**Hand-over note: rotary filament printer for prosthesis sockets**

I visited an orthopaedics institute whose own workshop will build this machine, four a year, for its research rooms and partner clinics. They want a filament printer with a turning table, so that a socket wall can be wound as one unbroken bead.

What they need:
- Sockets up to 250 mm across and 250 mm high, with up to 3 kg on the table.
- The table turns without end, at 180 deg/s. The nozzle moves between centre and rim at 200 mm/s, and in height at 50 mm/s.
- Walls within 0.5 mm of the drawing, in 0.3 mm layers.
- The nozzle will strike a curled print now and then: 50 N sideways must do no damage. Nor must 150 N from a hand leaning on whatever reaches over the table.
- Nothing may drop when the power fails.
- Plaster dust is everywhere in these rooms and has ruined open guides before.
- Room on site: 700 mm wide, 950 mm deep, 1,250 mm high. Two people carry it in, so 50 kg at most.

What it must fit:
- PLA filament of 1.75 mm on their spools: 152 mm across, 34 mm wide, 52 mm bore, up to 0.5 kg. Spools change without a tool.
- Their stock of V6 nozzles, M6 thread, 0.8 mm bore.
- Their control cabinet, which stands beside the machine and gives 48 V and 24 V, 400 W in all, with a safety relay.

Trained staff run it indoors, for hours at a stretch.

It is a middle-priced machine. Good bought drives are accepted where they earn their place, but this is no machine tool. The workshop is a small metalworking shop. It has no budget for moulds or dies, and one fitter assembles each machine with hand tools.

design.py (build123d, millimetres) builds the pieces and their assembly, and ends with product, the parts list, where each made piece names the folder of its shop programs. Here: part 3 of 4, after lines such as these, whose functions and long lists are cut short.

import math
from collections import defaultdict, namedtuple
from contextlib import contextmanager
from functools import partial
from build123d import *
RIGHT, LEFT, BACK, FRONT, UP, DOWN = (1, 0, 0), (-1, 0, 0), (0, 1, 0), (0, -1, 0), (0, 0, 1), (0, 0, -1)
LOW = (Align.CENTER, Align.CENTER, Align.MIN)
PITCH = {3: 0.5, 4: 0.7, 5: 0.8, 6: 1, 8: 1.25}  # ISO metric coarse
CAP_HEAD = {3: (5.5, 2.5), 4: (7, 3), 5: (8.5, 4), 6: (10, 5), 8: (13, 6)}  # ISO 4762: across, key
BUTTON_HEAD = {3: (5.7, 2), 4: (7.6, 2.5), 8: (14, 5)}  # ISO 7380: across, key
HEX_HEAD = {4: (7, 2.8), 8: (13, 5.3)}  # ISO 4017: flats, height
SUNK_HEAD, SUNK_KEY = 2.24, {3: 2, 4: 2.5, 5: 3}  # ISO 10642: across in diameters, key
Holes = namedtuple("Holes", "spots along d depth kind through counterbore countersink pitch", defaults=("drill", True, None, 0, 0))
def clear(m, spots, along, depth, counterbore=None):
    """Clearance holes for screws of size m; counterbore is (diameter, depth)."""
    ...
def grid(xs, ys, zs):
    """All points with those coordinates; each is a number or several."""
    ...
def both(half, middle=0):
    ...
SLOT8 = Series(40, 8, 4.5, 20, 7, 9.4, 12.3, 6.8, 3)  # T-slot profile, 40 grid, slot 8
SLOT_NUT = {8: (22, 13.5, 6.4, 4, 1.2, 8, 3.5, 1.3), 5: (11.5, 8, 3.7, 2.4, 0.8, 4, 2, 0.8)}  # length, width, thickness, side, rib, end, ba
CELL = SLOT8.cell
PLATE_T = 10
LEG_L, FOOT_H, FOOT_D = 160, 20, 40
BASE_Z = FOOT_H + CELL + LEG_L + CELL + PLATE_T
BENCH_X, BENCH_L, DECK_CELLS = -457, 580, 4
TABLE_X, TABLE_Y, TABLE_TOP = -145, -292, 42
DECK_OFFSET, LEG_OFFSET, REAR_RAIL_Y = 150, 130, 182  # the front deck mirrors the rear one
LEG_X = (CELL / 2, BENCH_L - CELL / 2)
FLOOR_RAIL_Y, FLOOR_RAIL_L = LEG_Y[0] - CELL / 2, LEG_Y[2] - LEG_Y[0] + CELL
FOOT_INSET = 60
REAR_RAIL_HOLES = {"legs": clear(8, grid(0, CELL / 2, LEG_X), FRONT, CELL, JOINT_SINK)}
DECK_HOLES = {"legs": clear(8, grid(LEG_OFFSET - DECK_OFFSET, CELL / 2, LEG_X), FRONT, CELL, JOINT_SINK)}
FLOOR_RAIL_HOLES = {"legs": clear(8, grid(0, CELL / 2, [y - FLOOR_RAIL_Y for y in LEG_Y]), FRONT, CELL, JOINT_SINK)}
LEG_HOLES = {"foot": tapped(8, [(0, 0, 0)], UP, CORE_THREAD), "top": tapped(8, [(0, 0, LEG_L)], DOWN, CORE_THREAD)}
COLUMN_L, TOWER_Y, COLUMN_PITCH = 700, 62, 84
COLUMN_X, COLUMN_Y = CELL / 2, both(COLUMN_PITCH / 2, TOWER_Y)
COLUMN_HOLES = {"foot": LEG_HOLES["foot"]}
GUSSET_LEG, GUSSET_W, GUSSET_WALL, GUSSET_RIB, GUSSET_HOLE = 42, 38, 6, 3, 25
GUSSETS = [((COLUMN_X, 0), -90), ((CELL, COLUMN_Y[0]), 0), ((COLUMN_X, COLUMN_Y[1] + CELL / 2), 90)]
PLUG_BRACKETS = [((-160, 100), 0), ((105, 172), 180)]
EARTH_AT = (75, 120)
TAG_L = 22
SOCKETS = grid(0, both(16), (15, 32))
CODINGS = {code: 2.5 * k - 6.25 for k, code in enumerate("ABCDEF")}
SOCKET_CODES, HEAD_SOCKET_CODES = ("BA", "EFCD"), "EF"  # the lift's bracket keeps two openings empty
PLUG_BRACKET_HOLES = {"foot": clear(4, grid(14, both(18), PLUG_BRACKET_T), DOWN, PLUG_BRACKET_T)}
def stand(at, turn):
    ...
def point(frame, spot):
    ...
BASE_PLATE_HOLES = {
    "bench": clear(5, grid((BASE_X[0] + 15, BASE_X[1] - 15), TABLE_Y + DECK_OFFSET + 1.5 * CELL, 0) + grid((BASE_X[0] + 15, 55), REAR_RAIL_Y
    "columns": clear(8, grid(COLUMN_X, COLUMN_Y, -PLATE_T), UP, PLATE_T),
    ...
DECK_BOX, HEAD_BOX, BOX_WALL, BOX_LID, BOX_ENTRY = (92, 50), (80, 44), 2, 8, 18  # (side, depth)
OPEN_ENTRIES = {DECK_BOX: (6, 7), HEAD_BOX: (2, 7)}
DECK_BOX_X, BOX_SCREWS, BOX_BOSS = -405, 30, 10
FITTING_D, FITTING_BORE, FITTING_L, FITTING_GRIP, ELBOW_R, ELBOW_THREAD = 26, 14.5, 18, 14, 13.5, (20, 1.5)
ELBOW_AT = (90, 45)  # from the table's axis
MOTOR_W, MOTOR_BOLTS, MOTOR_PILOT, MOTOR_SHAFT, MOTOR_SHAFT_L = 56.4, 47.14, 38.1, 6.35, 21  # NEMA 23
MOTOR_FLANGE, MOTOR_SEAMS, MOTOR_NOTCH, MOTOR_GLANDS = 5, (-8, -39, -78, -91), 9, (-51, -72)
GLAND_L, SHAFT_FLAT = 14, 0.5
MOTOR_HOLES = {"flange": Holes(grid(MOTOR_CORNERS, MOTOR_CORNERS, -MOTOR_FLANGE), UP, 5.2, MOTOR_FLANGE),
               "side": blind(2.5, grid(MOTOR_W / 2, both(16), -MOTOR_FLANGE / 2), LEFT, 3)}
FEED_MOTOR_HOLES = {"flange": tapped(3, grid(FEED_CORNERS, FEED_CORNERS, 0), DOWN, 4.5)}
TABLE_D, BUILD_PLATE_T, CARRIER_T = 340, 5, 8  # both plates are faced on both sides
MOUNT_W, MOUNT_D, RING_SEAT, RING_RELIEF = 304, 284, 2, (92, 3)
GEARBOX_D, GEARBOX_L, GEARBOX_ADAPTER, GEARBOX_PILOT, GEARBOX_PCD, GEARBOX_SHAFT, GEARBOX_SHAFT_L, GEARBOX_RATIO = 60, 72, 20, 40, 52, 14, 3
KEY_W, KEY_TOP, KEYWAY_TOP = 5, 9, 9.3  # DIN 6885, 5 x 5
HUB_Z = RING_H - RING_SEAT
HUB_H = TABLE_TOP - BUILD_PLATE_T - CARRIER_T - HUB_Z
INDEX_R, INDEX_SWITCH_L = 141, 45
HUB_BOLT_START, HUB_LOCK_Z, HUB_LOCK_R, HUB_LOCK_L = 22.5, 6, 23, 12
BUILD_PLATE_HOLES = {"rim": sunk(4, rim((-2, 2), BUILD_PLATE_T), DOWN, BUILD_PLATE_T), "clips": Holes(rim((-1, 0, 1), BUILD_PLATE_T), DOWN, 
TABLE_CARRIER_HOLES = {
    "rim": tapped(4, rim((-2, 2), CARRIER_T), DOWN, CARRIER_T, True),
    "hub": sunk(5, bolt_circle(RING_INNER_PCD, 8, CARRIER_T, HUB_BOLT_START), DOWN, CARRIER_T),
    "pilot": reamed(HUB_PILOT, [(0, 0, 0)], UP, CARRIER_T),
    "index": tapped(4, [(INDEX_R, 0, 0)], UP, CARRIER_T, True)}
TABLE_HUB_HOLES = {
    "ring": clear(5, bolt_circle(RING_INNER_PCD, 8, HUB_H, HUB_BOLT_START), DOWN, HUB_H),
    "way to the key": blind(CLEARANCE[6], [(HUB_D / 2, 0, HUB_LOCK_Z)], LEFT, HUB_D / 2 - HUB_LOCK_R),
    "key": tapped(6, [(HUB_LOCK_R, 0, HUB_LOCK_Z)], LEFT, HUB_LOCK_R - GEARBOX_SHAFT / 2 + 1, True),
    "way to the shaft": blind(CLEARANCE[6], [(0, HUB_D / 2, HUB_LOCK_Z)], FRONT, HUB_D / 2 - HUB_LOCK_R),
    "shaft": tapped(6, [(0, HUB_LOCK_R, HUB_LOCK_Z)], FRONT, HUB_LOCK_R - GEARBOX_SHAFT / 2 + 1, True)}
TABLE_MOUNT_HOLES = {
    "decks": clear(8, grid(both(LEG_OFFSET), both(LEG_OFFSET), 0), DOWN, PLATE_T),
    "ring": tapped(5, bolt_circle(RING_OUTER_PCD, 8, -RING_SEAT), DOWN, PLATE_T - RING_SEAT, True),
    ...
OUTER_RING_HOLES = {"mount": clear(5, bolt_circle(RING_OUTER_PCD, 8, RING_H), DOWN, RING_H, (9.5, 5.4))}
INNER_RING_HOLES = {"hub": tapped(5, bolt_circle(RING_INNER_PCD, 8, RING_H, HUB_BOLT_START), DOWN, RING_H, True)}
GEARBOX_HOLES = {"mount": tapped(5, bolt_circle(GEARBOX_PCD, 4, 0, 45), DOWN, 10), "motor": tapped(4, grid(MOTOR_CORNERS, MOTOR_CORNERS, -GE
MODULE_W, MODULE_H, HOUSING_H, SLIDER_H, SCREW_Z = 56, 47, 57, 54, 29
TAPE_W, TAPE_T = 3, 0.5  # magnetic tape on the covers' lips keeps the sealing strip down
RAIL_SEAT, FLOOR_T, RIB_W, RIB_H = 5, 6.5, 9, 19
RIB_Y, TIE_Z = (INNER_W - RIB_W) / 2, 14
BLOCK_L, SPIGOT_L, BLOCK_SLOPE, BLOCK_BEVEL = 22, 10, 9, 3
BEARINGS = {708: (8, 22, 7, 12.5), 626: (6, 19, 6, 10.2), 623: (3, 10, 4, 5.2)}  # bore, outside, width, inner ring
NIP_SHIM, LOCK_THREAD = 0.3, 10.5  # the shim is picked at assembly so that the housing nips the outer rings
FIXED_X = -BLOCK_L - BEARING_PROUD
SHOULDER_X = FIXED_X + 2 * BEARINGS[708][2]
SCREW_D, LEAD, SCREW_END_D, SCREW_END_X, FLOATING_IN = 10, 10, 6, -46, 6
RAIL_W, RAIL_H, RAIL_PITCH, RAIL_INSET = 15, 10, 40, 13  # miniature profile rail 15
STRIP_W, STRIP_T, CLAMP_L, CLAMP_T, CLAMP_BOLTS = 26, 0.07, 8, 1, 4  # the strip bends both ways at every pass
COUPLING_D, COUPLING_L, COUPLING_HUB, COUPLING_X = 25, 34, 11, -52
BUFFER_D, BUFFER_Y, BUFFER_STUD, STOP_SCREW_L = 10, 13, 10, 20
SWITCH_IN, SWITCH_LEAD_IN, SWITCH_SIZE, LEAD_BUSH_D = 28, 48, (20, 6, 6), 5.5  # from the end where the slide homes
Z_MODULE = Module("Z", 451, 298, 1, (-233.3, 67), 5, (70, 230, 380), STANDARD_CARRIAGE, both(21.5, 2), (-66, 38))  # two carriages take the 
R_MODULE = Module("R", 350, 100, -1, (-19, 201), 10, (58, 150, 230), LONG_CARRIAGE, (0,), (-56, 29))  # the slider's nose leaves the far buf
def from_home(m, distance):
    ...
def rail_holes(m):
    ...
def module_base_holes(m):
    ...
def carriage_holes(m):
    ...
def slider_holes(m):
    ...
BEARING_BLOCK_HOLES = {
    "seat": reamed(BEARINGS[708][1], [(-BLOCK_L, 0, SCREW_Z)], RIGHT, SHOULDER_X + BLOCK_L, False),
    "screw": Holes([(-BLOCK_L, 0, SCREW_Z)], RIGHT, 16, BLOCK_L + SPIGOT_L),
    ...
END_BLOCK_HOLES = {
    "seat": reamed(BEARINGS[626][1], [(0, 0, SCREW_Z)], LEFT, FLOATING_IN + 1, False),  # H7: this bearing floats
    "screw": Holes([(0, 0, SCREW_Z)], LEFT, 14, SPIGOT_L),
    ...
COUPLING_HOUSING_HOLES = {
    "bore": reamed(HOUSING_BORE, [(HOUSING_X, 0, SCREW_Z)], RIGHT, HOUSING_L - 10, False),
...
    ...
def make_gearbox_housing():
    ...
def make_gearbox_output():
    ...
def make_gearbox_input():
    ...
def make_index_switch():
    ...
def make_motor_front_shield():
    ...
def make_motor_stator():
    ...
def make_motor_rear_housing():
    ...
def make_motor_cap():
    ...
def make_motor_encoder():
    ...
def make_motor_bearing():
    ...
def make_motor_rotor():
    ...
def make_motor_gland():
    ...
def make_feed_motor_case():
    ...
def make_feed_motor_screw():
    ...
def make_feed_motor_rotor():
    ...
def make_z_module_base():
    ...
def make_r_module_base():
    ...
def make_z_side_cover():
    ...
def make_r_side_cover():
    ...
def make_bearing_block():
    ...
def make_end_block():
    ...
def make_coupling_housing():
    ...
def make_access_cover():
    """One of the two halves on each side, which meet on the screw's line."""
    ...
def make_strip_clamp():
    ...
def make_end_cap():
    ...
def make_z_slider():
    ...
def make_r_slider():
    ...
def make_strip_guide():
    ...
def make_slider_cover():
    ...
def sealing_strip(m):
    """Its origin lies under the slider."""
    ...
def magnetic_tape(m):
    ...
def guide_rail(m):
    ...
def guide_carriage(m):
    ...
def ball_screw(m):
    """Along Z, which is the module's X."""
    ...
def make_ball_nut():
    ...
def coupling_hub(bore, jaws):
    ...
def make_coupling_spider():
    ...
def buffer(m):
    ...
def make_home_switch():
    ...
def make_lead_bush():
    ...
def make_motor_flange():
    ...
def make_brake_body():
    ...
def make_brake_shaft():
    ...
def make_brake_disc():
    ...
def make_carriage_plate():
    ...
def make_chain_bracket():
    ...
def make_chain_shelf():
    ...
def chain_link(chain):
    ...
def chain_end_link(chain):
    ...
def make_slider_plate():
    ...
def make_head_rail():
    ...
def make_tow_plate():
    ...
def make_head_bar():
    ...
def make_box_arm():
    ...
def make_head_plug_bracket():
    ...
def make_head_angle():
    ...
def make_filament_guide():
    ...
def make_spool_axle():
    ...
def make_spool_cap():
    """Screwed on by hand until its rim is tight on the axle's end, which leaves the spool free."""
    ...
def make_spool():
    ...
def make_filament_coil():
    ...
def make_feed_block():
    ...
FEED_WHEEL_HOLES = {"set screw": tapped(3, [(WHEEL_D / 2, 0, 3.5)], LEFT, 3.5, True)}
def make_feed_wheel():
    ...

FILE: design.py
def make_idler_lever():
    return plate(both(LEVER_W / 2), both(LEVER_ARM + LEVER_W / 2), LEVER_T, IDLER_LEVER_HOLES, 1.5)


def make_idler_spring():
    return ring(SPRING_D, SPRING_D - 2 * SPRING_WIRE, SPRING_L)


def make_pivot_screw():
    neck = LEVER_LIFT + LEVER_T + 0.2
    with BuildPart() as part:
        turned([(0, -5), (3, -5), (3, 0), (PIVOT_D - 0.04, 0), (PIVOT_D - 0.04, neck), (6, neck), (6, neck + 3), (0, neck + 3)])
        hexagon(2, (neck + 1, neck + 3), Mode.SUBTRACT)
    return part.part


def round_neck(d):
    """Rounds both corners of a turned neck of that diameter."""
    fillet(edges().filter_by(GeomType.CIRCLE).filter_by(lambda edge: math.isclose(2 * edge.radius, d)), NECK_ROOT)


def make_stem():
    neck, relief = STEM_RELIEF
    funnel = [(STEM_BORE, (FUNNEL_D - STEM_BORE) / 2), (FUNNEL_D, 0)]
    nose = [(d, z - STEM_NOSE_L) for d, z in funnel] + [(STEM_NOSE_D[1], -STEM_NOSE_L), (STEM_NOSE_D[0], 0)]
    lower, upper = ([(5, 0), (6, 0.5), (6, z), (neck, z), (neck, z + relief), (STEM_D, z + relief)] for z in STEM_THREADS)
    with BuildPart() as part:
        turned(funnel + lower + [(d, STEM_L - z) for d, z in (nose + upper)[::-1]])
        round_neck(neck)
    return part.part


def make_stem_holder():
    with BuildPart() as part:
        box((-HOLDER_T, 0), both(BAR_W / 2), [z - HOT_Z for z in HOLDER_Z])
        drill(STEM_HOLDER_HOLES)
    return part.part


def make_inlet_coupling():
    with BuildPart() as part:
        turned([(0, -ANGLE_T), (6, -ANGLE_T), (6, 0), (9, 0), (9, INLET_H - 2.5), (6, INLET_H - 2.5), (6, INLET_H - 1), (INLET_COLLAR_D, INLET_H - 1), (INLET_COLLAR_D, INLET_H), (0, INLET_H)])
        hexagon(10, (0, 4))
        Hole(LINER[0] / 2)
    return part.part


def make_heat_sink():
    with BuildPart() as part:
        box(SINK_X, both(SINK_T / 2), (-SINK_H, 0))
        with Locations(*((SINK_X[0], 0, SLIT_TOP - SLIT_PITCH * k) for k in range(SLITS))):
            Box(2 * SLIT_L, SINK_T, SLIT_W, mode=Mode.SUBTRACT)
        drill(HEAT_SINK_HOLES)
    return part.part


def make_heat_break():
    """Its titanium neck keeps the heat sink cool enough for PLA, and bears the nozzle's side loads."""
    neck, top = BREAK_FOOT + BREAK_GAP, BREAK_FOOT + BREAK_GAP + BREAK_TOP
    with BuildPart() as part:
        turned([(BREAK_BORE, 0), (5, 0), (6, 0.5), (6, BREAK_FOOT), (BREAK_NECK, BREAK_FOOT), (BREAK_NECK, neck), (6, neck), (6, top - 0.5), (5, top),
                (FUNNEL_D, top), (BREAK_BORE, top - (FUNNEL_D - BREAK_BORE) / 2)])
        round_neck(BREAK_NECK)
    return part.part


def make_heater_block():
    return plate(HEATER_X, HEATER_Y, HEATER_H, HEATER_BLOCK_HOLES, 0, -HEATER_H / 2)


def make_nozzle():
    tip, cone, runout, neck = -NOZZLE_OUT, NOZZLE_CONE - NOZZLE_OUT, NOZZLE_IN - NOZZLE_THREAD, NOZZLE_RELIEF[0]
    with BuildPart() as part:
        turned([(0, tip), (1.6, tip), (5.5, cone), (neck, -NOZZLE_GAP), (neck, runout), (6, runout), (6, NOZZLE_IN), (0, NOZZLE_IN)])
        hexagon(NOZZLE_HEX[0], (cone, -NOZZLE_GAP))
        turned([(0, tip), (0.8, tip), (0.8, tip + 1.5), (BREAK_BORE, tip + 2.5), (BREAK_BORE, HEATER_H), (0, HEATER_H)], Mode.SUBTRACT)
    return part.part


def make_thermistor():
    with BuildPart() as part:
        rod(3, (-5, 0))
        hexagon(5, (0, 4))
    return part.part


def make_fan_shroud():
    wall, lobe, back = SHROUD_WALL, SINK_X[0] - 0.4, SINK_T / 2
    fall = (DUCT_X[0], HEATER_X[0] - 2)
    with BuildPart() as part:
        with BuildSketch(Plane.XZ.offset(-SHROUD_Y[0])) as chamber:  # air chamber beside the heat sink
            outline((SHROUD_X[0], lobe), SHROUD_Z)
            corners = chamber.vertices().sort_by_distance((lobe, SHROUD_Z[0], 0))
            fillet(corners[1:], 4)
            fillet(chamber.vertices().sort_by_distance(corners[0])[0], LOBE_R)  # rounded away from the heater block
        extrude(amount=SHROUD_Y[0] - SHROUD_Y[1])
        fillet(part.edges().group_by(Axis.Y)[0], 3.5)
        with BuildSketch(Plane.XZ.offset(-back)):  # plenum behind it
            outline(SHROUD_X, (PLENUM_Z, SHROUD_Z[1]), 4)
        extrude(amount=back - DUCT_Y)
        with BuildSketch(Plane.XZ.offset(-DUCT_Y)):  # the fan's seat, and the duct down to the print
            outline((DUCT_X[0], SHROUD_X[1]), SHROUD_Z, 4)
            outline(fall, (DUCT_Z[0], SHROUD_Z[0] + 8), 3)
            outline(DUCT_X, DUCT_Z, 3)
        extrude(amount=DUCT_Y - SHROUD_Y[1])
        with BuildSketch(Plane.XY.offset(PLENUM_Z)):  # strap round the heat sink, with a foot on the head bar
            right = SINK_X[1] + 0.3
            foot = [on_bar(y)[:2] for y in (BRACE_Y - 8, BRACE_Y + 5)]
            shape([(SHROUD_X[1] - 5, back), (right, back), (right, -1), (right + 4, -1), (right + 4, 3), *foot, (-3, back + 3), (SHROUD_X[1] - 5, back + 3)])
        extrude(amount=SHROUD_Z[1] - 1 - PLENUM_Z)
        room = (PLENUM_Z + wall, SHROUD_Z[1] - 2 * wall)
        box((SHROUD_X[0] + 2 * wall, lobe - wall), (SHROUD_Y[0] + 2 * wall, DUCT_Y), (SHROUD_Z[0] + LOBE_R, room[1]), Mode.SUBTRACT)
        with BuildSketch(Plane.XZ.offset(-back - wall)):
            outline((SHROUD_X[0] + wall, SHROUD_X[1] - wall), room, 4 - wall)
        extrude(amount=back + 2 * wall - SHROUD_Y[1], mode=Mode.SUBTRACT)
        box((SINK_X[0], SINK_X[0] + SLIT_L), (back, DUCT_Y), (room[0], SLIT_TOP + 1), Mode.SUBTRACT)
        passage = (DUCT_Y + wall, SHROUD_Y[1] - wall)
        box((fall[0] + wall, fall[1] - wall), passage, (DUCT_Z[0] + wall, FAN_AT[1]), Mode.SUBTRACT)
        box((fall[0] + wall, -JET_W / 2), passage, (DUCT_Z[0] + wall, DUCT_Z[1] - wall), Mode.SUBTRACT)
        with BuildSketch(Plane.YZ):  # the slanted outlet
            with Locations(stand((0, JET_AIM), JET_ANGLE)):
                outline((0, 2 * SHROUD_Y[1]), both(JET_H / 2))
            outline((0, passage[1]), (JET_AIM, 0), mode=Mode.INTERSECT)
        extrude(amount=JET_W / 2, both=True, mode=Mode.SUBTRACT)
        for spot in SHROUD_HOLES["fan"].spots:
            rod(5.6, (0, 10.5), FRONT, spot)
        drill({"air": Holes([(FAN_AT[0], SHROUD_Y[1], FAN_AT[1])], FRONT, FAN_W - 3, wall), **SHROUD_HOLES})
    return part.part


def make_fan():
    with BuildPart() as part:
        with BuildSketch():
            RectangleRounded(FAN_W, FAN_W, 2.5)
            Circle(FAN_W / 2 - 1, mode=Mode.SUBTRACT)
            Circle(8)
        extrude(amount=FAN_T)
        with PolarLocations(11, 4, 45):
            Box(8, 1.5, 1.2, align=LOW)
        with Locations((0, 0, FAN_T / 2 + 0.5)), PolarLocations(10.2, 7):
            Box(5.6, 0.7, 7, rotation=(40, 0, 0))
        drill(FAN_HOLES)
    return part.part


def make_fan_guard():
    with BuildPart() as part:
        with BuildSketch():
            RectangleRounded(FAN_W, FAN_W, 2.5)
            for y, length in GUARD_SLOTS:
                outline(both(length / 2), both(GUARD_SLOT / 2, y), 1.5, Mode.SUBTRACT)
        extrude(amount=GUARD_T)
        drill(FAN_GUARD_HOLES)
    return part.part


def make_head_board():
    return plate(both(BOARD_W / 2), both(BOARD_W / 2), BOARD_T, BOARD_HOLES, 0)


# ================================================================ standard parts
def ring(outside, bore, height):
    with BuildPart() as part:
        Cylinder(outside / 2, height, align=LOW)
        if bore:
            Hole(bore / 2)
    return part.part


def cap_screw(m, length):
    head, key = CAP_HEAD[m]
    with BuildPart() as part:
        turned([(0, -length), (m, -length), (m, 0), (head, 0), (head, 0.9 * m), (head - 0.2 * m, m), (0, m)])
        hexagon(key, (0.4 * m, m), Mode.SUBTRACT)
    return part.part


def button_screw(m, length):
    head, key = BUTTON_HEAD[m]
    with BuildPart() as part:
        turned([(0, -length), (m, -length), (m, 0), (head, 0), (head, 0.1 * m), (0.85 * head, 0.3 * m), (0.45 * head, 0.55 * m), (0, 0.55 * m)])
        hexagon(key, (0.2 * m, m), Mode.SUBTRACT)
    return part.part


def sunk_screw(m, length):
    with BuildPart() as part:
        turned([(0, -length), (m, -length), (m, (1 - SUNK_HEAD) * m / 2), (SUNK_HEAD * m, 0), (0, 0)])
        hexagon(SUNK_KEY[m], (-0.45 * m, 0), Mode.SUBTRACT)
    return part.part


def hex_screw(m, length):
    flats, height = HEX_HEAD[m]
    with BuildPart() as part:
        hexagon(flats, (0, height))
        rod(m, (-length, 0))
    return part.part


def set_screw(m, length):
    with BuildPart() as part:
        turned([(0, -length), (0.76 * m, -length), (m, 0.12 * m - length), (m, 0), (0, 0)])
        hexagon(m / 2, (-0.4 * m, 0), Mode.SUBTRACT)
    return part.part


def tapping_screw(d, length):
    with BuildPart() as part:
        turned([(0, -length), (d / 2, -length), (d, 1.5 - length), (d, 0), (5.6, 0), (5.6, 1.4), (3.6, 2.3), (0, 2.3)])
        box(both(1.4), both(0.35), (0.8, 3), Mode.SUBTRACT)
        box(both(0.35), both(1.4), (0.8, 3), Mode.SUBTRACT)
    return part.part


def hex_nut(m, flats, height):
    with BuildPart() as part:
        hexagon(flats, (0, height))
        Hole(m / 2)
    return part.part


def make_spindle_nut():
    with BuildPart() as part:
        hexagon(13, (0, 6.8))
        turned([(0, 6.8), (12.2, 6.8), (12.2, 8.3), (10.4, 9.2), (0, 9.2)])
        Hole(4)
    return part.part


def slot_nut(slot, m):
    length, width, thick, side, rib, end, ball, out = SLOT_NUT[slot]
    with BuildPart() as part:
        with BuildSketch(Plane.YZ.offset(-end)):
            shape(symmetric([(slot / 2 - 0.1, rib), (slot / 2 - 0.1, 0), (width / 2, 0), (width / 2, -side), (width / 2 - thick + side, -thick)]))
        extrude(amount=length)
        with Locations((length - end - ball / 2 - 0.6, 0, ball / 2 - thick - out)):
            Sphere(ball / 2)
        Hole(m / 2)
    return part.part


def cable_tie(width, height):
    """Drawn tight round a bundle of that section."""
    with BuildPart() as part:
        with BuildSketch():
            RectangleRounded(width + 2, height + 2, 3.7)
            RectangleRounded(width, height, 2.7, mode=Mode.SUBTRACT)
        extrude(amount=1.25, both=True)
        box(both(2.2), (height / 2, height / 2 + 4), both(2.2))
    return part.part

def make_anchor_tie():
    """A bundle tie with an eye for a screw; the origin lies under the eye."""
    loop = cable_tie(*BUNDLE)
    with BuildPart() as part:
        with Locations((-ANCHOR_REACH, 0, ANCHOR_RISE)):
            add(loop, rotation=(90, 0, 0))
        box((-ANCHOR_REACH, 0), both(2.2), (0, ANCHOR_EYE_T))
        rod(ANCHOR_EYE_D, (0, ANCHOR_EYE_T))
        Hole(3.2 / 2)
    return part.part


def make_e_clip():
    with BuildPart() as part:
        with BuildSketch():
            Circle(5.5)
            Circle(2.5, mode=Mode.SUBTRACT)
            shape([(0, -1.7), (6, -3), (6, 3), (0, 1.7)], Mode.SUBTRACT)
        extrude(amount=0.7)
    return part.part


def inner_ring(number):
    bore, _, width, land = BEARINGS[number]
    with BuildPart() as part:
        turned([(bore + 0.6, 0), (land, 0), (land, width), (bore + 0.6, width), (bore, width - 0.3), (bore, 0.3)])
    return part.part


def outer_ring(number):
    """With its balls and seals, which stand back from the faces."""
    _, outside, width, land = BEARINGS[number]
    lip = outside - (outside - land) / 2.5
    with BuildPart() as part:
        turned([(land + 0.06, 0.3), (lip, 0.3), (lip, 0), (outside, 0), (outside, width), (lip, width), (lip, width - 0.3), (land + 0.06, width - 0.3)])
    return part.part


# ================================================================ the list of pieces
SHAPES, PIECES = {}, {}
ALU, PROFILE, SHEET_ALU, STAINLESS, HARD_STAINLESS = "aluminium 6061-T6", "aluminium 6063-T6", "aluminium 5052-H32", "stainless steel 304", "stainless steel 420"
ANODISED, BLACK, WHITE = "anodised aluminium", "#26262a plastic", "#eeeeee plastic"


def thread(male, d, start, end, pitch=None):
    return {"male": male, "d": d, "pitch": pitch or PITCH[d], "from": list(start), "to": list(end)}


def on_axis(male, d, z0, z1, pitch=None):
    return [thread(male, d, (0, 0, z0), (0, 0, z1), pitch)]


def taps(table):
    return [thread(False, h.d, spot, Vector(spot) + Vector(h.along) * h.depth, h.pitch) for h in table.values() if h.kind == "tap" for spot in h.spots]


def made(name, make, material, finish=ANODISED, threads=()):
    SHAPES[name] = make
    PIECES[name] = {"folder": name.lower().replace(" ", "_"), "material": material, "finish": finish, **({"threads": threads} if threads else {})}


def bought(name, make, sold_as, material=None, finish=None, grams=None, threads=None, **more):
    SHAPES[name] = make
    PIECES[name] = {k: v for k, v in {"bought": sold_as, "material": material, "finish": finish, "grams": grams, "threads": threads, **more}.items() if v}
    return name


made("Floor rail", make_floor_rail, PROFILE)
made("Leg", make_leg, PROFILE, threads=taps(LEG_HOLES))
made("Rear rail", make_rear_rail, PROFILE)
made("Deck", make_deck, PROFILE)
made("Column", make_column, PROFILE, threads=taps(COLUMN_HOLES))
made("Base plate", make_base_plate, ALU, "aluminium", taps(BASE_PLATE_HOLES))
made("Backing plate", make_backing_plate, ALU, "aluminium", taps(BACKING_PLATE_HOLES))
made("Plug bracket", make_plug_bracket, STAINLESS, "stainless steel")
made("Table mount", make_table_mount, ALU, "aluminium", taps(TABLE_MOUNT_HOLES))
made("Table hub", make_table_hub, ALU, "aluminium")
made("Table carrier", make_table_carrier, ALU, "aluminium", taps(TABLE_CARRIER_HOLES))
made("Build plate", make_build_plate, ALU, "aluminium")
made("Z module base", make_z_module_base, ALU, threads=taps(module_base_holes(Z_MODULE)))
made("R module base", make_r_module_base, ALU, threads=taps(module_base_holes(R_MODULE)))
made("Z side cover", make_z_side_cover, SHEET_ALU)
made("R side cover", make_r_side_cover, SHEET_ALU)
made("Bearing block", make_bearing_block, ALU, threads=taps(BEARING_BLOCK_HOLES))
made("End block", make_end_block, ALU, threads=taps(END_BLOCK_HOLES))
made("Coupling housing", make_coupling_housing, ALU, threads=taps(COUPLING_HOUSING_HOLES))
made("Access cover", make_access_cover, SHEET_ALU)
made("Strip clamp", make_strip_clamp, STAINLESS, "stainless steel")
made("End cap", make_end_cap, "PA12", "#7c8088 plastic")
made("Z slider", make_z_slider, ALU, threads=taps(slider_holes(Z_MODULE)))
made("R slider", make_r_slider, ALU, threads=taps(slider_holes(R_MODULE)))
made("Strip guide", make_strip_guide, "PA12", WHITE)
made("Slider cover", make_slider_cover, "PA12", "#7c8088 plastic")
made("Motor flange", make_motor_flange, ALU)
made("Carriage plate", make_carriage_plate, ALU, "aluminium", taps(CARRIAGE_PLATE_HOLES))
made("Chain bracket", make_chain_bracket, ALU, "aluminium")
made("Chain shelf", make_chain_shelf, SHEET_ALU, "aluminium", taps(CHAIN_SHELF_HOLES))
made("Slider plate", make_slider_plate, ALU, "aluminium", taps(SLIDER_PLATE_HOLES))
made("Head rail", make_head_rail, PROFILE)
made("Tow plate", make_tow_plate, ALU, "aluminium", taps(TOW_PLATE_HOLES))
made("Head bar", make_head_bar, ALU, "aluminium", taps(HEAD_BAR_HOLES))
made("Box arm", make_box_arm, SHEET_ALU, "aluminium", taps(BOX_ARM_HOLES))
made("Head plug bracket", make_head_plug_bracket, STAINLESS, "stainless steel")
made("Head angle", make_head_angle, PROFILE, "aluminium", taps(HEAD_ANGLE_HOLES))
made("Filament guide", make_filament_guide, "PA12", BLACK)
made("Spool axle", make_spool_axle, "acetal (POM)", BLACK)
made("Spool cap", make_spool_cap, "acetal (POM)", BLACK, taps(SPOOL_CAP_HOLES))
made("Feed block", make_feed_block, ALU, "aluminium", taps(FEED_BLOCK_HOLES))
made("Feed wheel", make_feed_wheel, "stainless steel 303", "stainless steel", taps(FEED_WHEEL_HOLES))
made("Idler lever", make_idler_lever, ALU, "aluminium", taps(IDLER_LEVER_HOLES))
made("Idler spring", make_idler_spring, "spring steel", "steel")
made("Stem", make_stem, HARD_STAINLESS, "stainless steel", on_axis(True, 6, 0, STEM_THREADS[0]) + on_axis(True, 6, STEM_L, STEM_L - STEM_THREADS[1]))
made("Stem holder", make_stem_holder, ALU, "aluminium")
made("Heat sink", make_heat_sink, ALU, "aluminium", taps(HEAT_SINK_HOLES))
made("Heat break", make_heat_break, "titanium grade 5", "titanium", on_axis(True, 6, 0, BREAK_FOOT) + on_axis(True, 6, BREAK_FOOT + BREAK_GAP + BREAK_TOP, BREAK_FOOT + BREAK_GAP))
made("Heater block", make_heater_block, ALU, "aluminium", taps(HEATER_BLOCK_HOLES))
made("Fan shroud", make_fan_shroud, "PA12", "#55dd22 plastic")
made("Fan guard", make_fan_guard, STAINLESS, "stainless steel")
made("Head board", make_head_board, "FR4", "green")

MOTOR = "closed-loop stepper servo motor NEMA 23, 56 x 91, D shaft 6.35, 1.2 N m, 48 V 3 A, with encoder"
bought("Motor front shield", make_motor_front_shield, MOTOR, "aluminium", "aluminium", 50)
bought("Motor stator", make_motor_stator, MOTOR, "steel and copper", "black paint", 440)
bought("Motor rear housing", make_motor_rear_housing, MOTOR, "aluminium", "aluminium", 140)
bought("Motor cap", make_motor_cap, MOTOR, "PA6-GF30", BLACK, 25)
bought("Motor encoder", make_motor_encoder, MOTOR, "FR4", "green plastic", 8)
bought("Motor bearing", make_motor_bearing, MOTOR, "bearing steel", "steel", 12)
bought("Motor gland", make_motor_gland, MOTOR, "brass", "nickel", 7)
bought("Motor rotor", make_motor_rotor, MOTOR, "steel and magnet", "steel", 180)
FEED_MOTOR = "closed-loop stepper servo motor NEMA 17, 42 x 58, D shaft 5, 0.42 N m, 48 V 1.7 A, with encoder"
bought("Feed motor case", make_feed_motor_case, FEED_MOTOR, "steel and copper", "black paint", 320, taps(FEED_MOTOR_HOLES))
bought("Feed motor tie", make_feed_motor_screw, FEED_MOTOR, "steel", "zinc steel")
bought("Feed motor rotor", make_feed_motor_rotor, FEED_MOTOR, "steel and magnet", "steel", 75)
BRAKE = "front-mounted spring-applied brake for NEMA 23, 1 N m, 24 V 7 W, 55 x 50, bore and shaft 6.35"
bought("Brake body", make_brake_body, BRAKE, "steel and aluminium", "bright steel", 520, taps(BRAKE_HOLES))
bought("Brake coil", partial(ring, 36, 22, 6), BRAKE, "copper", "copper", 25)
bought("Brake armature", partial(ring, 40, 18, ARMATURE_T), BRAKE, "steel", "grey steel", 16)
bought("Brake bearing", partial(ring, *BRAKE_BEARING), BRAKE, "bearing steel", "steel", 19)
bought("Brake shaft", make_brake_shaft, BRAKE, "steel", "steel", 53, taps(BRAKE_SHAFT_HOLES))
bought("Brake disc", make_brake_disc, BRAKE, "steel with linings", "black", 13)
GEARBOX = f"precision planetary gearbox 60, {GEARBOX_RATIO}:1, backlash under 5 arcmin, 40 N m, keyed shaft 14, for NEMA 23"
bought("Gearbox housing", make_gearbox_housing, GEARBOX, "steel", "black paint", 720, taps(GEARBOX_HOLES))
bought("Gearbox output", make_gearbox_output, GEARBOX, "steel", "steel", 330)
bought("Gearbox input", make_gearbox_input, GEARBOX, "steel", "steel", 50)
TABLE_BEARING = "bolted crossed roller bearing 55 x 120 x 15, static 29.5 kN"
bought("Table bearing outer ring", make_table_bearing_outer_ring, TABLE_BEARING, "bearing steel", "ground steel", 631)
bought("Table bearing inner ring", make_table_bearing_inner_ring, TABLE_BEARING, "bearing steel", "ground steel", 369, taps(INNER_RING_HOLES))
for module in (Z_MODULE, R_MODULE):
    rail = f"profile rail and carriage miniature 15, {module.carriage.kind}, {module.length - 2 * RAIL_INSET} long, {module.carriage.kilonewtons} kN"
    bought(f"{module.name} guide rail", partial(guide_rail, module), rail, "bearing steel", "ground steel", round(1.06 * (module.length - 2 * RAIL_INSET)))
    bought(f"{module.name} guide carriage", partial(guide_carriage, module), rail, "bearing steel", "ground steel", module.carriage.grams, taps(carriage_holes(module)))
    spindle = f"ball screw and nut {SCREW_D} x {LEAD}, thread {module.length - FLOATING_IN - SHOULDER_X} long, 2.4 kN"
    bought(f"{module.name} ball screw", partial(ball_screw, module), spindle, "bearing steel", "bright steel", round(0.6 * module.length), on_axis(True, 8, FIXED_X - LOCK_THREAD, FIXED_X + 1, 1))
    bought(f"{module.name} ball nut", make_ball_nut, spindle, "bearing steel", "grey steel", 60)
    bought(f"{module.name} sealing strip", partial(sealing_strip, module), f"hard-rolled (magnetic) stainless sealing strip {STRIP_W} x {STRIP_T}, cut to length", "stainless spring steel 301", "polished stainless steel", flexible=True)
    bought(f"{module.name} magnetic tape", partial(magnetic_tape, module), f"self-adhesive magnetic tape {TAPE_W} x {TAPE_T}, {module.length - 2 * CLAMP_L} long", "rubber", "black rubber")
    bought(f"{module.name} buffer", partial(buffer, module), f"rubber stop buffer {BUFFER_D} x {module.buffer} M4, one stud 10 mm", "rubber", "black rubber", 2, on_axis(True, 4, -BUFFER_STUD, 0))
COUPLING = "jaw coupling 25 x 34, bores 6 and 6.35, 5 N m"
bought("Coupling screw hub", partial(coupling_hub, SCREW_END_D, (0, 180)), COUPLING, "aluminium", "aluminium", 18, taps(COUPLING_HUB_HOLES))
bought("Coupling motor hub", partial(coupling_hub, MOTOR_SHAFT, (90, 270)), COUPLING, "aluminium", "aluminium", 18, taps(COUPLING_HUB_HOLES))
bought("Coupling spider", make_coupling_spider, COUPLING, "TPU", "red plastic", 3)
FIXED_BEARING = "angular contact ball bearing 8 x 22 x 7, sealed, static 1.5 kN, matched to run back to back with 30 N of preload"
bought("Bearing 708 inner ring", partial(inner_ring, 708), FIXED_BEARING, "bearing steel", "steel", 4)
bought("Bearing 708 outer ring", partial(outer_ring, 708), FIXED_BEARING, "bearing steel", "steel", 8)
for number in (626, 623):
    bought(f"Bearing {number} inner ring", partial(inner_ring, number), f"BEARING {number}")
    bought(f"Bearing {number} outer ring", partial(outer_ring, number), f"BEARING {number}")
for drag_chain in (Z_CHAIN, R_CHAIN):
    links = f"drag chain {LINK_W} x {LINK_H}, pitch {LINK_P}, bend radius {bend_radius(drag_chain):.0f}, with end links"
    bought(f"{drag_chain.name} chain link", partial(chain_link, drag_chain), links, "PA6-GF30", "#303034 plastic", 10)
    bought(f"{drag_chain.name} chain end link", partial(chain_end_link, drag_chain), links, "PA6-GF30", "#303034 plastic", 10)
bought("Stop screw", partial(hex_screw, 4, STOP_SCREW_L), f"ISO4017 M4x{STOP_SCREW_L}", finish="zinc steel")
bought("Home switch", make_home_switch, "inductive proximity switch 20 x 6 x 6, side sensing 2 mm on all metals, 24 V PNP", "PBT", "#e08a1e plastic", 6)
bought("Lead bush", make_lead_bush, f"rubber grommet sleeve {LEAD_BUSH_D} x {CARRIAGE_PLATE_T}, bore 3", "rubber", "black rubber")
bought("Index switch", make_index_switch, "inductive proximity switch M8 x 1, 45 long, 24 V PNP", "stainless steel", "steel", 15, on_axis(True, 8, 0, -INDEX_SWITCH_L, 1))
bought("Lock nut", partial(hex_nut, 8, 13, 4), "ISO4035 M8x1")
bought("Spindle nut", make_spindle_nut, "ISO10511 M8x1")
bought("Nut M4", partial(hex_nut, 4, 7, 3.2), "ISO4032 M4")
bought("Nut M8", partial(hex_nut, 8, 13, 6.8), "ISO4032 M8")
bought("Stem nut", partial(hex_nut, 6, 10, STEM_NUT), "hexagon long nut M6 x 10", "stainless steel", "nickel", 3, on_axis(False, 6, 0, STEM_NUT))
bought("Washer M8", partial(ring, 16, 8.4, 1.6), "ISO7089 M8")
bought("Wide washer M8", partial(ring, 24, 8.4, 2), "large plain washer 8.4 x 24 x 2", "steel", "zinc steel")
bought("Washer M5", partial(ring, 10, 5.3, 1), "ISO7089 M5")
bought("Washer M4", partial(ring, 9, 4.3, 0.8), "ISO7089 M4")
bought("Washer M3", partial(ring, 7, 3.2, 0.5), "ISO7089 M3")
bought("Nip shim", partial(ring, 21.9, 16.1, NIP_SHIM), "shim ring 16 x 22 x 0.3, DIN 988", "steel", "steel")
bought("Idler shim", partial(ring, 5, 3.1, IDLER_LIFT), "shim ring 3 x 5 x 0.5", "steel", "steel")
bought("Pivot shim", partial(ring, 7, 4.1, LEVER_LIFT), "shim ring 4 x 7 x 0.8", "steel", "steel")
bought("Spacer sleeve", partial(ring, SLEEVE_D, 5.3, SLEEVE_L), "aluminium spacer 10 x 5.3 x 12", "aluminium", "aluminium")
bought("E clip", make_e_clip, "DIN6799 5")
bought("End cap screw", partial(cap_screw, 3, 16), "thread-forming socket screw for plastics 3 x 16", "steel", "zinc steel", 1, on_axis(True, 3, 0, -16, -1.3))
bought("Gusset", make_gusset, "die-cast angle bracket 40 x 40 for slot 8 profile", "zinc", "#9aa4ac paint", 120)
bought("Foot", make_foot, "levelling foot 40, stud M8", "steel and PA6", BLACK, 35, on_axis(True, 8, 11, 0))
for kind, size, make in (("Deck", DECK_BOX, make_deck_box), ("Head", HEAD_BOX, make_head_box)):
    bought(f"{kind} box", make, f"junction box {size[0]} x {size[0]} x {size[1]} with snap-on lid", "PP", WHITE)
    bought(f"{kind} box lid", partial(junction_lid, size), PIECES[f"{kind} box"]["bought"], "PP", WHITE)
bought("Box grommet", make_box_grommet, "rubber grommet for two cables, 18 mm hole, 2 mm panel", "rubber", "#d8d8d8 rubber")
bought("Conduit", make_conduit, "corrugated conduit NW 17, cut to length", "PA6", BLACK, 50, flexible=True)
bought("Conduit elbow", make_conduit_elbow, "elbow fitting M20 x 1.5 with locking clip for conduit NW 17", "PA6", BLACK, 16, on_axis(True, ELBOW_THREAD[0], -PLATE_T, 0, ELBOW_THREAD[1]))
bought("Conduit fitting", make_conduit_fitting, "snap-in fitting with locking clip for conduit NW 17, 18 mm hole, 2 mm panel", "PA6", BLACK, 7)
bought("Earth lug", make_earth_lug, "insulated earth lug for stud M4 and 2.5 mm2", "copper", "tin", 1)
bought("Terminal strip", make_terminal_strip, "double-deck terminal strip, 16 ways, 10 A", "PA6", "grey plastic", 30)
for coding in CODINGS:
    connector = f"keyed panel connector with latching plug, 10 ways, 8 A, coding {coding}"
    bought(f"Socket {coding}", partial(socket, coding), connector, "PA6", "#d8d6cc plastic", 5)
    bought(f"Plug {coding}", partial(plug, coding), connector, "PA6", "#d8d6cc plastic", 7)
bought("Cable tie", partial(cable_tie, 11.5, 5.6), "cable tie 2.5 x 100", "PA6", WHITE)
bought("Head tie", partial(cable_tie, 11.5, 12), "cable tie 2.5 x 100", "PA6", WHITE)
bought("Bundle tie", partial(cable_tie, *BUNDLE), "cable tie 2.5 x 140", "PA6", WHITE)
bought("Anchor tie", make_anchor_tie, "cable tie 2.5 x 110 with mounting eye for M3, 80 N", "PA6", WHITE)
bought("Tie spacer", partial(ring, 6, 3.2, SLEEVE_L), "aluminium spacer 6 x 3.2 x 12", "aluminium", "aluminium")
bought("Cable tag", partial(ring, 7, 6, TAG_L), f"marking sleeve for cable 6, {TAG_L} long", "PVC", WHITE)
REEL = "spool of PLA filament 1.75 mm, 152 x 34"  # PLA, since the plate is unheated: a film of glue stick holds the first layer
bought("Spool", make_spool, REEL, "PS", "#38383e plastic", 90)
bought("Filament coil", make_filament_coil, REEL, "PLA", "#e6cc1e plastic", 300)
bought("Inlet coupling", make_inlet_coupling, "push-in fitting M6 with collet clip for tube 4, bored through", "brass", "nickel", 4, on_axis(True, 6, -ANGLE_T, 0))
bought("Inlet liner", partial(ring, *LINER, ANGLE_Z + ANGLE_T + INLET_H - FEED_Z - NIP_GAP), "PTFE tube 4 x 2", "PTFE", WHITE)
bought("Spare inlet tube", partial(ring, SPARE_TUBE[0], 3, SPARE_TUBE[1]), "PTFE tube 5 x 3", "PTFE", WHITE, threads=on_axis(True, SPARE_TUBE[0], 0, SPARE_TUBE_IN))  # the tapped hole forms this thread on it
bought("Nozzle", make_nozzle, "printer nozzle V6, M6, bore 0.8", "brass", "brass", 3, on_axis(True, 6, NOZZLE_IN, NOZZLE_IN - NOZZLE_THREAD))
bought("Cartridge heater", partial(ring, CARTRIDGE[0] - 0.04, 0, CARTRIDGE[1]), "cartridge heater 6 x 20, 24 V 40 W", "stainless steel", "steel", 4)
bought("Thermistor", make_thermistor, "screw-in thermistor M3, NTC 100k, to 300 C", "brass", "brass", 1, on_axis(True, 3, -5, 0))
bought("Fan", make_fan, "axial fan 30 x 30 x 10, 24 V 1.5 W, 7 m3/h", "PBT", BLACK, 8)

# ================================================================ assembly, in the order of work
# Set screws, and all screws into metal on the table, the modules and the cold part of the head, get medium threadlocker.
WORLD = Pos(0, 0, BASE_Z)
PLACES, BODIES, JOINS, JOINTS, COUPLES, LOOPS, STOPS = defaultdict(list), defaultdict(list, frame=[]), [], [], [], [], []
ORDER = []
OPEN = [ORDER]  # the lists of steps being filled, the innermost group last
FASTENERS = {"cap": ("Cap screw", "ISO4762", cap_screw), "button": ("Button screw", "ISO7380", button_screw), "hex": ("Hexagon screw", "ISO4017", hex_screw),
             "sunk": ("Countersunk screw", "ISO10642", sunk_screw), "set": ("Set screw", "ISO4026", set_screw)}


def frame_at(origin, z_dir=UP, x_dir=None):
    return Location(Plane(origin, x_dir=x_dir, z_dir=z_dir))


def upright(x, y, z):
    """For a plate square to x: its X is the product's y, its Y is up."""
    return WORLD * frame_at((x, y, z), RIGHT, BACK)


def heading(frame, way):
    return tuple(round(a - b, 6) for a, b in zip((frame * Pos(*way)).position, frame.position))


def step(copies, way, travel, **more):
    OPEN[-1].append({"put": copies, **({"from": list(way), "travel": travel} if OPEN[-1] else {}), **more})


def copy(name, place, body):
    PLACES[name].append(place)
    BODIES[body].append(f"{name}-{len(PLACES[name])}")
    return BODIES[body][-1]


def put(name, places, body, way=UP, travel=60, **more):
    """One step: a copy of the piece at each place, coming from that way."""
    several = isinstance(places, list)
    copies = [copy(name, place, body) for place in (places if several else [places])]
    step(copies, way, travel, **more)
    return copies if several else copies[0]


def put_unit(parts, way, travel=60, **more):
    """One step: the (piece, place, body) parts of a bought unit."""
    copies = [copy(*part) for part in parts]
    step(copies, way, travel, **more)
    return copies


@contextmanager
def group(name, way, travel):
    """What is put inside is built aside, and then fitted as one."""
    OPEN.append([])
    yield
    steps = OPEN.pop()
    OPEN[-1].append({"group": name, "steps": steps})
    step([f"@{name}"], way, travel)


def seats(frame, holes, lift=0):
    """A place for each hole, where a screw's head bears (raised by lift), with z out of the hole."""
    along, sink = Vector(holes.along), holes.counterbore[1] if holes.counterbore else 0
    return [frame * frame_at(Vector(spot) + along * (sink - lift), -along) for spot in holes.spots]


def screws(kind, m, length, frame, holes, body, lift=0, reach=6, **more):
    if kind == "tapping":
        name = bought(f"Tapping screw {m}x{length}", partial(tapping_screw, m, length), f"TAPPING {m}x{length}")
    else:
        label, standard, make = FASTENERS[kind]
        name = bought(f"{label} M{m}x{length}", partial(make, m, length), f"{standard} M{m}x{length}", finish="zinc steel")
    places = seats(frame, holes, lift)
    return put(name, places, body, heading(places[0], UP), length + reach + (holes.counterbore[1] if holes.counterbore else 0), **more)


def slot_nuts(series, m, faces, run, body, travel):
    """Slides a nut along the slot, from the side run, to each place on a profile's face."""
    name = bought(f"Slot {series.slot} nut M{m}", partial(slot_nut, series.slot, m), f"T-slot nut for profile, slot {series.slot}, M{m}, drop-in with ball, steel", "mild steel", "zinc steel",
                  threads=on_axis(False, m, SLOT_NUT[series.slot][4], -SLOT_NUT[series.slot][2]))
    return put(name, [frame_at(point(face, (0, 0, -series.lip)), heading(face, UP), run) for face in faces], body, run, travel)


def under(frame, holes):
    """The places where through holes come out."""
    return seats(frame, holes._replace(counterbore=None), -holes.depth)


def bearing(number, place, inner_body, outer_body, way, travel=30):
    return put_unit([(f"Bearing {number} inner ring", place, inner_body), (f"Bearing {number} outer ring", place, outer_body)], way, travel)


def hinge(name, on, moves, place, **more):
    JOINTS.append({"name": name, "type": "hinge", "on": on, "moves": moves, "at": point(place, (0, 0, 0)), "axis": heading(place, UP), **more})


def entry_place(size, frame, k):
    """At one of a box's open entries, with z inward."""
    return frame * frame_at(*box_entries(size)[OPEN_ENTRIES[size][k]], RIGHT)


def fit_entries(names, case, size, frame, body):
    for k, name in enumerate(names):
        place = entry_place(size, frame, k)
        JOINS.append([put(name, place, body, heading(place, DOWN), 6), case, "snap"])


def fit_connector(code, place, bracket, body):
    fixed, free = put_unit([(f"Socket {code}", place, body), (f"Plug {code}", place, body)], heading(place, LEFT), 20)
    JOINS.extend([[fixed, bracket, "snap"], [free, fixed, "snap"]])


def fit_motor(place, turn, body, rotor_body, screw_length, m=4):
    case = place * Rot(0, 0, turn)
    parts = [("Motor stator", case, body), ("Motor rotor", place, rotor_body)]
    parts += [(name, case, body) for name in ("Motor front shield", "Motor rear housing", "Motor cap", "Motor encoder")]
    parts += [("Motor bearing", case * Pos(0, 0, z), body) for z in (MOTOR_SEAMS[0], MOTOR_SEAMS[1] - 7)]
    parts += [("Motor gland", case * frame_at((0, -MOTOR_W / 2, z), FRONT), body) for z in MOTOR_GLANDS]
    copies = put_unit(parts, heading(place, DOWN), 40)
    screws("cap", m, screw_length, case, MOTOR_HOLES["flange"], body)
    return copies[:2], case


# ---------------------------------------------------------------- bench
FLOOR_RAILS = [frame_at((BENCH_X + x, FLOOR_RAIL_Y, FOOT_H + CELL / 2), BACK, RIGHT) for x in LEG_X]
BENCH_TOP = [("Rear rail", upright(BENCH_X, REAR_RAIL_Y, -PLATE_T - CELL / 2), REAR_RAIL_HOLES),
             ("Deck", upright(BENCH_X, TABLE_Y + DECK_OFFSET, -PLATE_T - CELL / 2), DECK_HOLES),
             ("Deck", upright(BENCH_X + BENCH_L, TABLE_Y - DECK_OFFSET, -PLATE_T - CELL / 2) * Rot(0, 180, 0), DECK_HOLES)]
DECK_BOX_AT = WORLD * frame_at((DECK_BOX_X, TABLE_Y + DECK_OFFSET + DECK_CELLS * CELL / 2, -PLATE_T - DECK_BOX[0] / 2), BACK, LEFT)

def build_bench():
    for k, (name, place, holes) in enumerate(BENCH_TOP):
        with group(f"trestle {k + 1}", UP, 30):
            put(name, place, "frame")
            put("Leg", [Pos(point(face, (0, 0, -LEG_L))) for face in under(place, holes["legs"])], "frame", DOWN)
            screws("cap", 8, 40, place, holes["legs"], "frame")
        if k == 0:
            put("Floor rail", FLOOR_RAILS, "frame", DOWN)
        for rail in FLOOR_RAILS:
            screws("cap", 8, 40, rail, FLOOR_RAIL_HOLES["legs"]._replace(spots=[FLOOR_RAIL_HOLES["legs"].spots[-1 - k]]), "frame")
    for y, run in ((FLOOR_RAIL_Y + FOOT_INSET, FRONT), (FLOOR_RAIL_Y + FLOOR_RAIL_L - FOOT_INSET, BACK)):
        spots = grid([BENCH_X + x for x in LEG_X], y, FOOT_H)
        slot_nuts(SLOT8, 8, [frame_at(spot, DOWN) for spot in spots], run, "frame", FOOT_INSET + 20)
        put("Foot", [Pos(spot) for spot in spots], "frame", DOWN, 15)
    mount = clear(4, grid(both(BOX_SCREWS / 2), (DECK_BOX[0] - CELL) / 2, BOX_WALL), DOWN, BOX_WALL)
    slot_nuts(SLOT8, 4, under(DECK_BOX_AT, mount), LEFT, "frame", 100)
    case = put("Deck box", DECK_BOX_AT, "frame", BACK)
    screws("button", 4, 12, DECK_BOX_AT, mount, "frame", reach=DECK_BOX[1])
    fit_entries(("Conduit fitting", "Box grommet"), case, DECK_BOX, DECK_BOX_AT, "frame")
    strip = DECK_BOX_AT * Pos(0, BOARD_BOLTS[0], BOX_BOSS)
    put("Terminal strip", strip, "frame", BACK)
    screws("tapping", 2.9, 9.5, strip, Holes(grid(BOARD_BOLTS, 0, BOARD_T), DOWN, 3.2, BOARD_T), "frame")
    put("Deck box lid", DECK_BOX_AT, "frame", BACK)


# ---------------------------------------------------------------- table
TABLE = WORLD * Pos(TABLE_X, TABLE_Y)
ELBOW = TABLE * Pos(ELBOW_AT)
CONDUIT_WAY = [(-68, -174, 11.5), (-104, -148, 11.5), (-150, -132, 13), (-192, -115, 16), (-228, -120, 29), (-290, -167, 45), (-336, -211, 50), (-353, -250, 42), (-356, -292, 0), (-360, -296, -62),
               (-370, -250, -148), (-382, -150, -194), (-386, -72, -184)]


def conduit_path():
    """From the elbow on the table's mount, out under the rim and down between the decks to the deck box; straight in both fittings."""
    straight = (FITTING_L - FITTING_GRIP, FITTING_L + 4)
    start = [Vector(point(ELBOW, (0, ELBOW_R + s, ELBOW_R))) for s in straight]
    end = [Vector(point(entry_place(DECK_BOX, DECK_BOX_AT, 0), (0, 0, -s))) for s in straight[::-1]]
    with BuildLine() as path:
        Line(*start)
        Spline(start[1], *(point(WORLD, spot) for spot in CONDUIT_WAY), end[0], tangents=(BACK, UP), tangent_scalars=(1, 1))
        Line(*end)
    return path.wire()


CONDUIT_PATH = conduit_path()


def build_table():
    gearbox, race, carrier, top = (TABLE * Pos(0, 0, z) for z in (-PLATE_T, -RING_SEAT, HUB_Z + HUB_H, TABLE_TOP - BUILD_PLATE_T))
    slot_nuts(SLOT8, 8, under(TABLE, TABLE_MOUNT_HOLES["decks"]), RIGHT, "frame", 420)
    with group("table drive", UP, 200):
        put("Table mount", TABLE, "frame")
        elbow = put("Conduit elbow", ELBOW, "frame")
        _, output, pinion = put_unit([("Gearbox housing", gearbox, "frame"), ("Gearbox output", gearbox, "table"), ("Gearbox input", gearbox, "table rotor")], DOWN)
        screws("sunk", 5, 16, TABLE, TABLE_MOUNT_HOLES["gearbox"], "frame")
        motor = fit_motor(gearbox * Pos(0, 0, -GEARBOX_L), 90, "frame", "table rotor", 12)
        put_unit([("Table bearing outer ring", race, "frame"), ("Table bearing inner ring", race, "table")], UP)
        screws("cap", 5, 16, race, OUTER_RING_HOLES["mount"], "frame")
        put("Index switch", carrier * Pos(INDEX_R, 0, -5), "frame", DOWN)
        put("Lock nut", TABLE * Pos(INDEX_R, 0, 0), "frame")
    screws("set", 6, PLATE_T, TABLE, TABLE_MOUNT_HOLES["jacks"], "frame")
    screws("cap", 8, 20, TABLE, TABLE_MOUNT_HOLES["decks"], "frame")
    conduit = put("Conduit", Pos(), "frame", in_place="threaded")
    JOINS.extend([[elbow, conduit, "clamp"], ["Conduit fitting-1", conduit, "clamp"]])
    hub = TABLE * Pos(0, 0, HUB_Z)
    put("Table hub", hub, "table")
    for seat, r in (("key", KEY_TOP), ("shaft", GEARBOX_SHAFT / 2)):  # these take the key's play out
        screws("set", 6, HUB_LOCK_L, hub, TABLE_HUB_HOLES[seat], "table", r + HUB_LOCK_L - HUB_LOCK_R, HUB_LOCK_R)
    with group("table carrier", UP, 40):
        put("Table carrier", carrier, "table")
        screws("cap", 4, 6, carrier, TABLE_CARRIER_HOLES["index"], "table")  # its head is the index switch's flag
    screws("sunk", 5, 35, carrier, TABLE_CARRIER_HOLES["hub"], "table")
    put("Build plate", top, "table")
    screws("sunk", 4, 12, top, BUILD_PLATE_HOLES["rim"], "table")
    hinge("C", "frame", "table", race)
    hinge("table rotor", "frame", "table rotor", motor[1])
    COUPLES.append({"follows": "table rotor", "drive": "C", "ratio": GEARBOX_RATIO, "between": [pinion, output], "unit": True})
    return motor


# ---------------------------------------------------------------- tower
BACKING = upright(-BACKING_T, TOWER_Y, 0)
Z_FRAME = WORLD * frame_at((-BACKING_T, TOWER_Y, Z_START), LEFT, UP)
R_FRAME = WORLD * frame_at((ARM_X, R_START, ARM_Z), LEFT, FRONT)
Z_CHAIN_FRAME, R_CHAIN_FRAME = WORLD * frame_at(Z_CHAIN_AT, FRONT, UP), WORLD * frame_at(R_CHAIN_AT, UP, FRONT)
CHAIN_ON_COLUMN = CHAIN_END_HOLES["foot"]._replace(spots=CHAIN_END_HOLES["foot"].spots[0::2])


def build_tower():
    slot_nuts(SLOT8, 5, under(WORLD, BASE_PLATE_HOLES["bench"]), RIGHT, "frame", 300)
    with group("tower", UP, 60):
        put("Base plate", WORLD, "frame")
        put("Column", [WORLD * Pos(COLUMN_X, y) for y in COLUMN_Y], "frame")
        screws("cap", 8, 30, WORLD, BASE_PLATE_HOLES["columns"], "frame")
    screws("cap", 5, 20, WORLD, BASE_PLATE_HOLES["bench"], "frame")
    for place in (WORLD * stand(*g) for g in GUSSETS):
        to_column, to_plate = clear(8, [(GUSSET_WALL, 0, GUSSET_HOLE)], LEFT, GUSSET_WALL), clear(8, [(GUSSET_HOLE, 0, GUSSET_WALL)], DOWN, GUSSET_WALL)
        slot_nuts(SLOT8, 8, under(place, to_column), UP, "frame", COLUMN_L)
        put("Gusset", place, "frame")
        for holes, length in ((to_column, 18), (to_plate, 16)):
            put("Washer M8", seats(place, holes), "frame", heading(seats(place, holes)[0], UP), 30)
            screws("button", 8, length, place, holes, "frame", 1.6)
    put("Washer M4", WORLD * Pos(EARTH_AT), "frame")
    put("Earth lug", WORLD * Pos(*EARTH_AT, 0.8), "frame")
    screws("cap", 4, 8, WORLD, BASE_PLATE_HOLES["earth"], "frame", 1.6)
    for place, codes in zip((WORLD * stand(*b) for b in PLUG_BRACKETS), SOCKET_CODES):
        bracket = put("Plug bracket", place, "frame")
        screws("cap", 4, 8, place, PLUG_BRACKET_HOLES["foot"], "frame")
        for spot, code in zip(SOCKETS, codes):
            fit_connector(code, place * Pos(spot), bracket, "frame")
    rest = clear(5, [(-SLEEVE_L, COLUMN_Y[1], BACKING_Z[0] - SLEEVE_D / 2)], RIGHT, SLEEVE_L)  # the backing plate is set down on this sleeve
    slot_nuts(SLOT8, 5, under(WORLD, rest), DOWN, "frame", COLUMN_L)
    ORDER[-1]["from"] = UP
    put("Spacer sleeve", under(WORLD, rest), "frame", LEFT)
    screws("cap", 5, 20, WORLD, rest, "frame")
    slot_nuts(SLOT8, 5, under(BACKING, BACKING_PLATE_HOLES["columns"]), UP, "frame", COLUMN_L)
    for face, tail in zip(under(Z_CHAIN_FRAME, CHAIN_ON_COLUMN), (DOWN, UP)):
        slot_nuts(SLOT8, 4, [face], tail, "frame", COLUMN_L)
        ORDER[-1]["from"] = UP


# ---------------------------------------------------------------- linear modules
def axial(frame, x):
    """On a module's screw at that X: z runs to the free end, x toward the shafts' flats."""
    return frame * frame_at((x, 0, SCREW_Z), RIGHT, FRONT)


def build_module(m, frame, body, moving):
    """Base, guide, slider, screw, bearings and coupling of one module."""
    ahead, behind, out, spindle = heading(frame, RIGHT), heading(frame, LEFT), heading(frame, UP), f"{m.name} screw"
    rail, end = frame * Pos(0, 0, RAIL_SEAT), frame * Pos(m.length, 0, 0)
    slider_at = frame * stand((m.slider, 0), 90 + 90 * m.nut_side)
    nut_at = slider_at * Pos(m.body[0], 0, SCREW_Z)
    stations = [m.slider - m.nut_side * x for x in m.carriages]
    put(f"{m.name} module base", frame, body)
    _, *carriages = put_unit([(f"{m.name} guide rail", rail, body), *((f"{m.name} guide carriage", rail * Pos(x, 0, 0), moving) for x in stations)], out)
    holes = rail_holes(m)["base"]
    hidden = [spot for spot in holes.spots if any(abs(spot[0] - x) < m.carriage.length / 2 + 4 for x in stations)]
    screws("cap", 3, 10, rail, holes._replace(spots=[spot for spot in holes.spots if spot not in hidden]), body)
    screws("cap", 3, 10, rail, holes._replace(spots=hidden), body, aside={carriage: [-100 * m.nut_side * v for v in ahead] for carriage in carriages})
    runner = put(f"{m.name} slider", slider_at, moving, out)
    screws("cap", 3, 20, slider_at, slider_holes(m)["carriage"], moving)
    screw, nut = put_unit([(f"{m.name} ball screw", axial(frame, 0), spindle), (f"{m.name} ball nut", nut_at, moving)], heading(slider_at, LEFT), m.length + 60)
    screws("cap", 3, 12, nut_at, BALL_NUT_HOLES["slider"], moving)
    put("Bearing block", frame, body, behind, 70)
    screws("cap", 4, 25, frame, BEARING_BLOCK_HOLES["base"], body)
    for x in (FIXED_X + BEARINGS[708][2], FIXED_X):
        bearing(708, axial(frame, x), spindle, body, behind, 45)
    put("Spindle nut", axial(frame, FIXED_X) * Rot(180, 0, 0), spindle, behind, 30)
    put("Nip shim", axial(frame, FIXED_X - NIP_SHIM), body, behind, 30)
    put("Coupling housing", frame, body, behind)
    screws("cap", 4, 40, frame, COUPLING_HOUSING_HOLES["block"], body)
    coupling = axial(frame, COUPLING_X)
    put_unit([("Coupling screw hub", coupling * Rot(180, 0, 0), spindle), ("Coupling spider", coupling, spindle), ("Coupling motor hub", coupling, spindle)], behind)
    lock_hub(coupling * Rot(180, 0, 0), SCREW_END_D / 2 - SHAFT_FLAT, spindle)
    put("End block", end, body, ahead, 30)
    screws("cap", 4, 20, end, END_BLOCK_HOLES["base"], body)
    bearing(626, axial(frame, m.length - FLOATING_IN), spindle, body, ahead)
    put("E clip", axial(frame, m.length), spindle, heading(frame, BACK), 40)
    put("End cap", end, body, ahead, 20)
    put("End cap screw", seats(end, END_BLOCK_HOLES["cap"]), body, behind, 22)
    stop_at = seats(frame, BEARING_BLOCK_HOLES["buffer"])[0]
    if m is Z_MODULE:  # a hard stop, set with a 0.2 feeler gauge between nozzle and build plate and locked; the first layer is 0.3
        stand_out = m.slider + m.stops[0] - m.body[1] - SPIGOT_L
        with group("lower stop", ahead, 12):
            near = put("Stop screw", stop_at * Pos(0, 0, stand_out - HEX_HEAD[4][1]), body)
            put("Nut M4", stop_at, body, behind, 12)
    else:
        near = put(f"{m.name} buffer", stop_at, body, ahead, 12)
    far = put(f"{m.name} buffer", seats(end, END_BLOCK_HOLES["buffer"])[0], body, behind, 12)
    put("Home switch", frame * Pos(from_home(m, SWITCH_IN), RIB_Y, RIB_H), body, out)
    screws("cap", 3, 12, frame, module_base_holes(m)["switch"], body, SWITCH_SIZE[2])
    JOINTS.append({"name": m.name, "type": "slide", "on": body, "moves": moving, "at": point(rail, (m.slider, 0, RAIL_H)), "axis": ahead, "range": m.stops})
    for at, stop, side in zip(m.stops, (near, far), (-1, 1)):
        STOPS.append({"joint": m.name, "at": at, "between": [nut if side == m.nut_side else runner, stop]})
    hinge(spindle, body, spindle, axial(frame, SHOULDER_X))
    COUPLES.append({"follows": spindle, "drive": m.name, "ratio": -360 / LEAD, "between": [screw, nut], "unit": True})


def lock_hub(hub, shaft_r, body):
    screws("set", 4, 8, hub, COUPLING_HUB_HOLES["set screw"], body, shaft_r + 8 - COUPLING_D / 2)
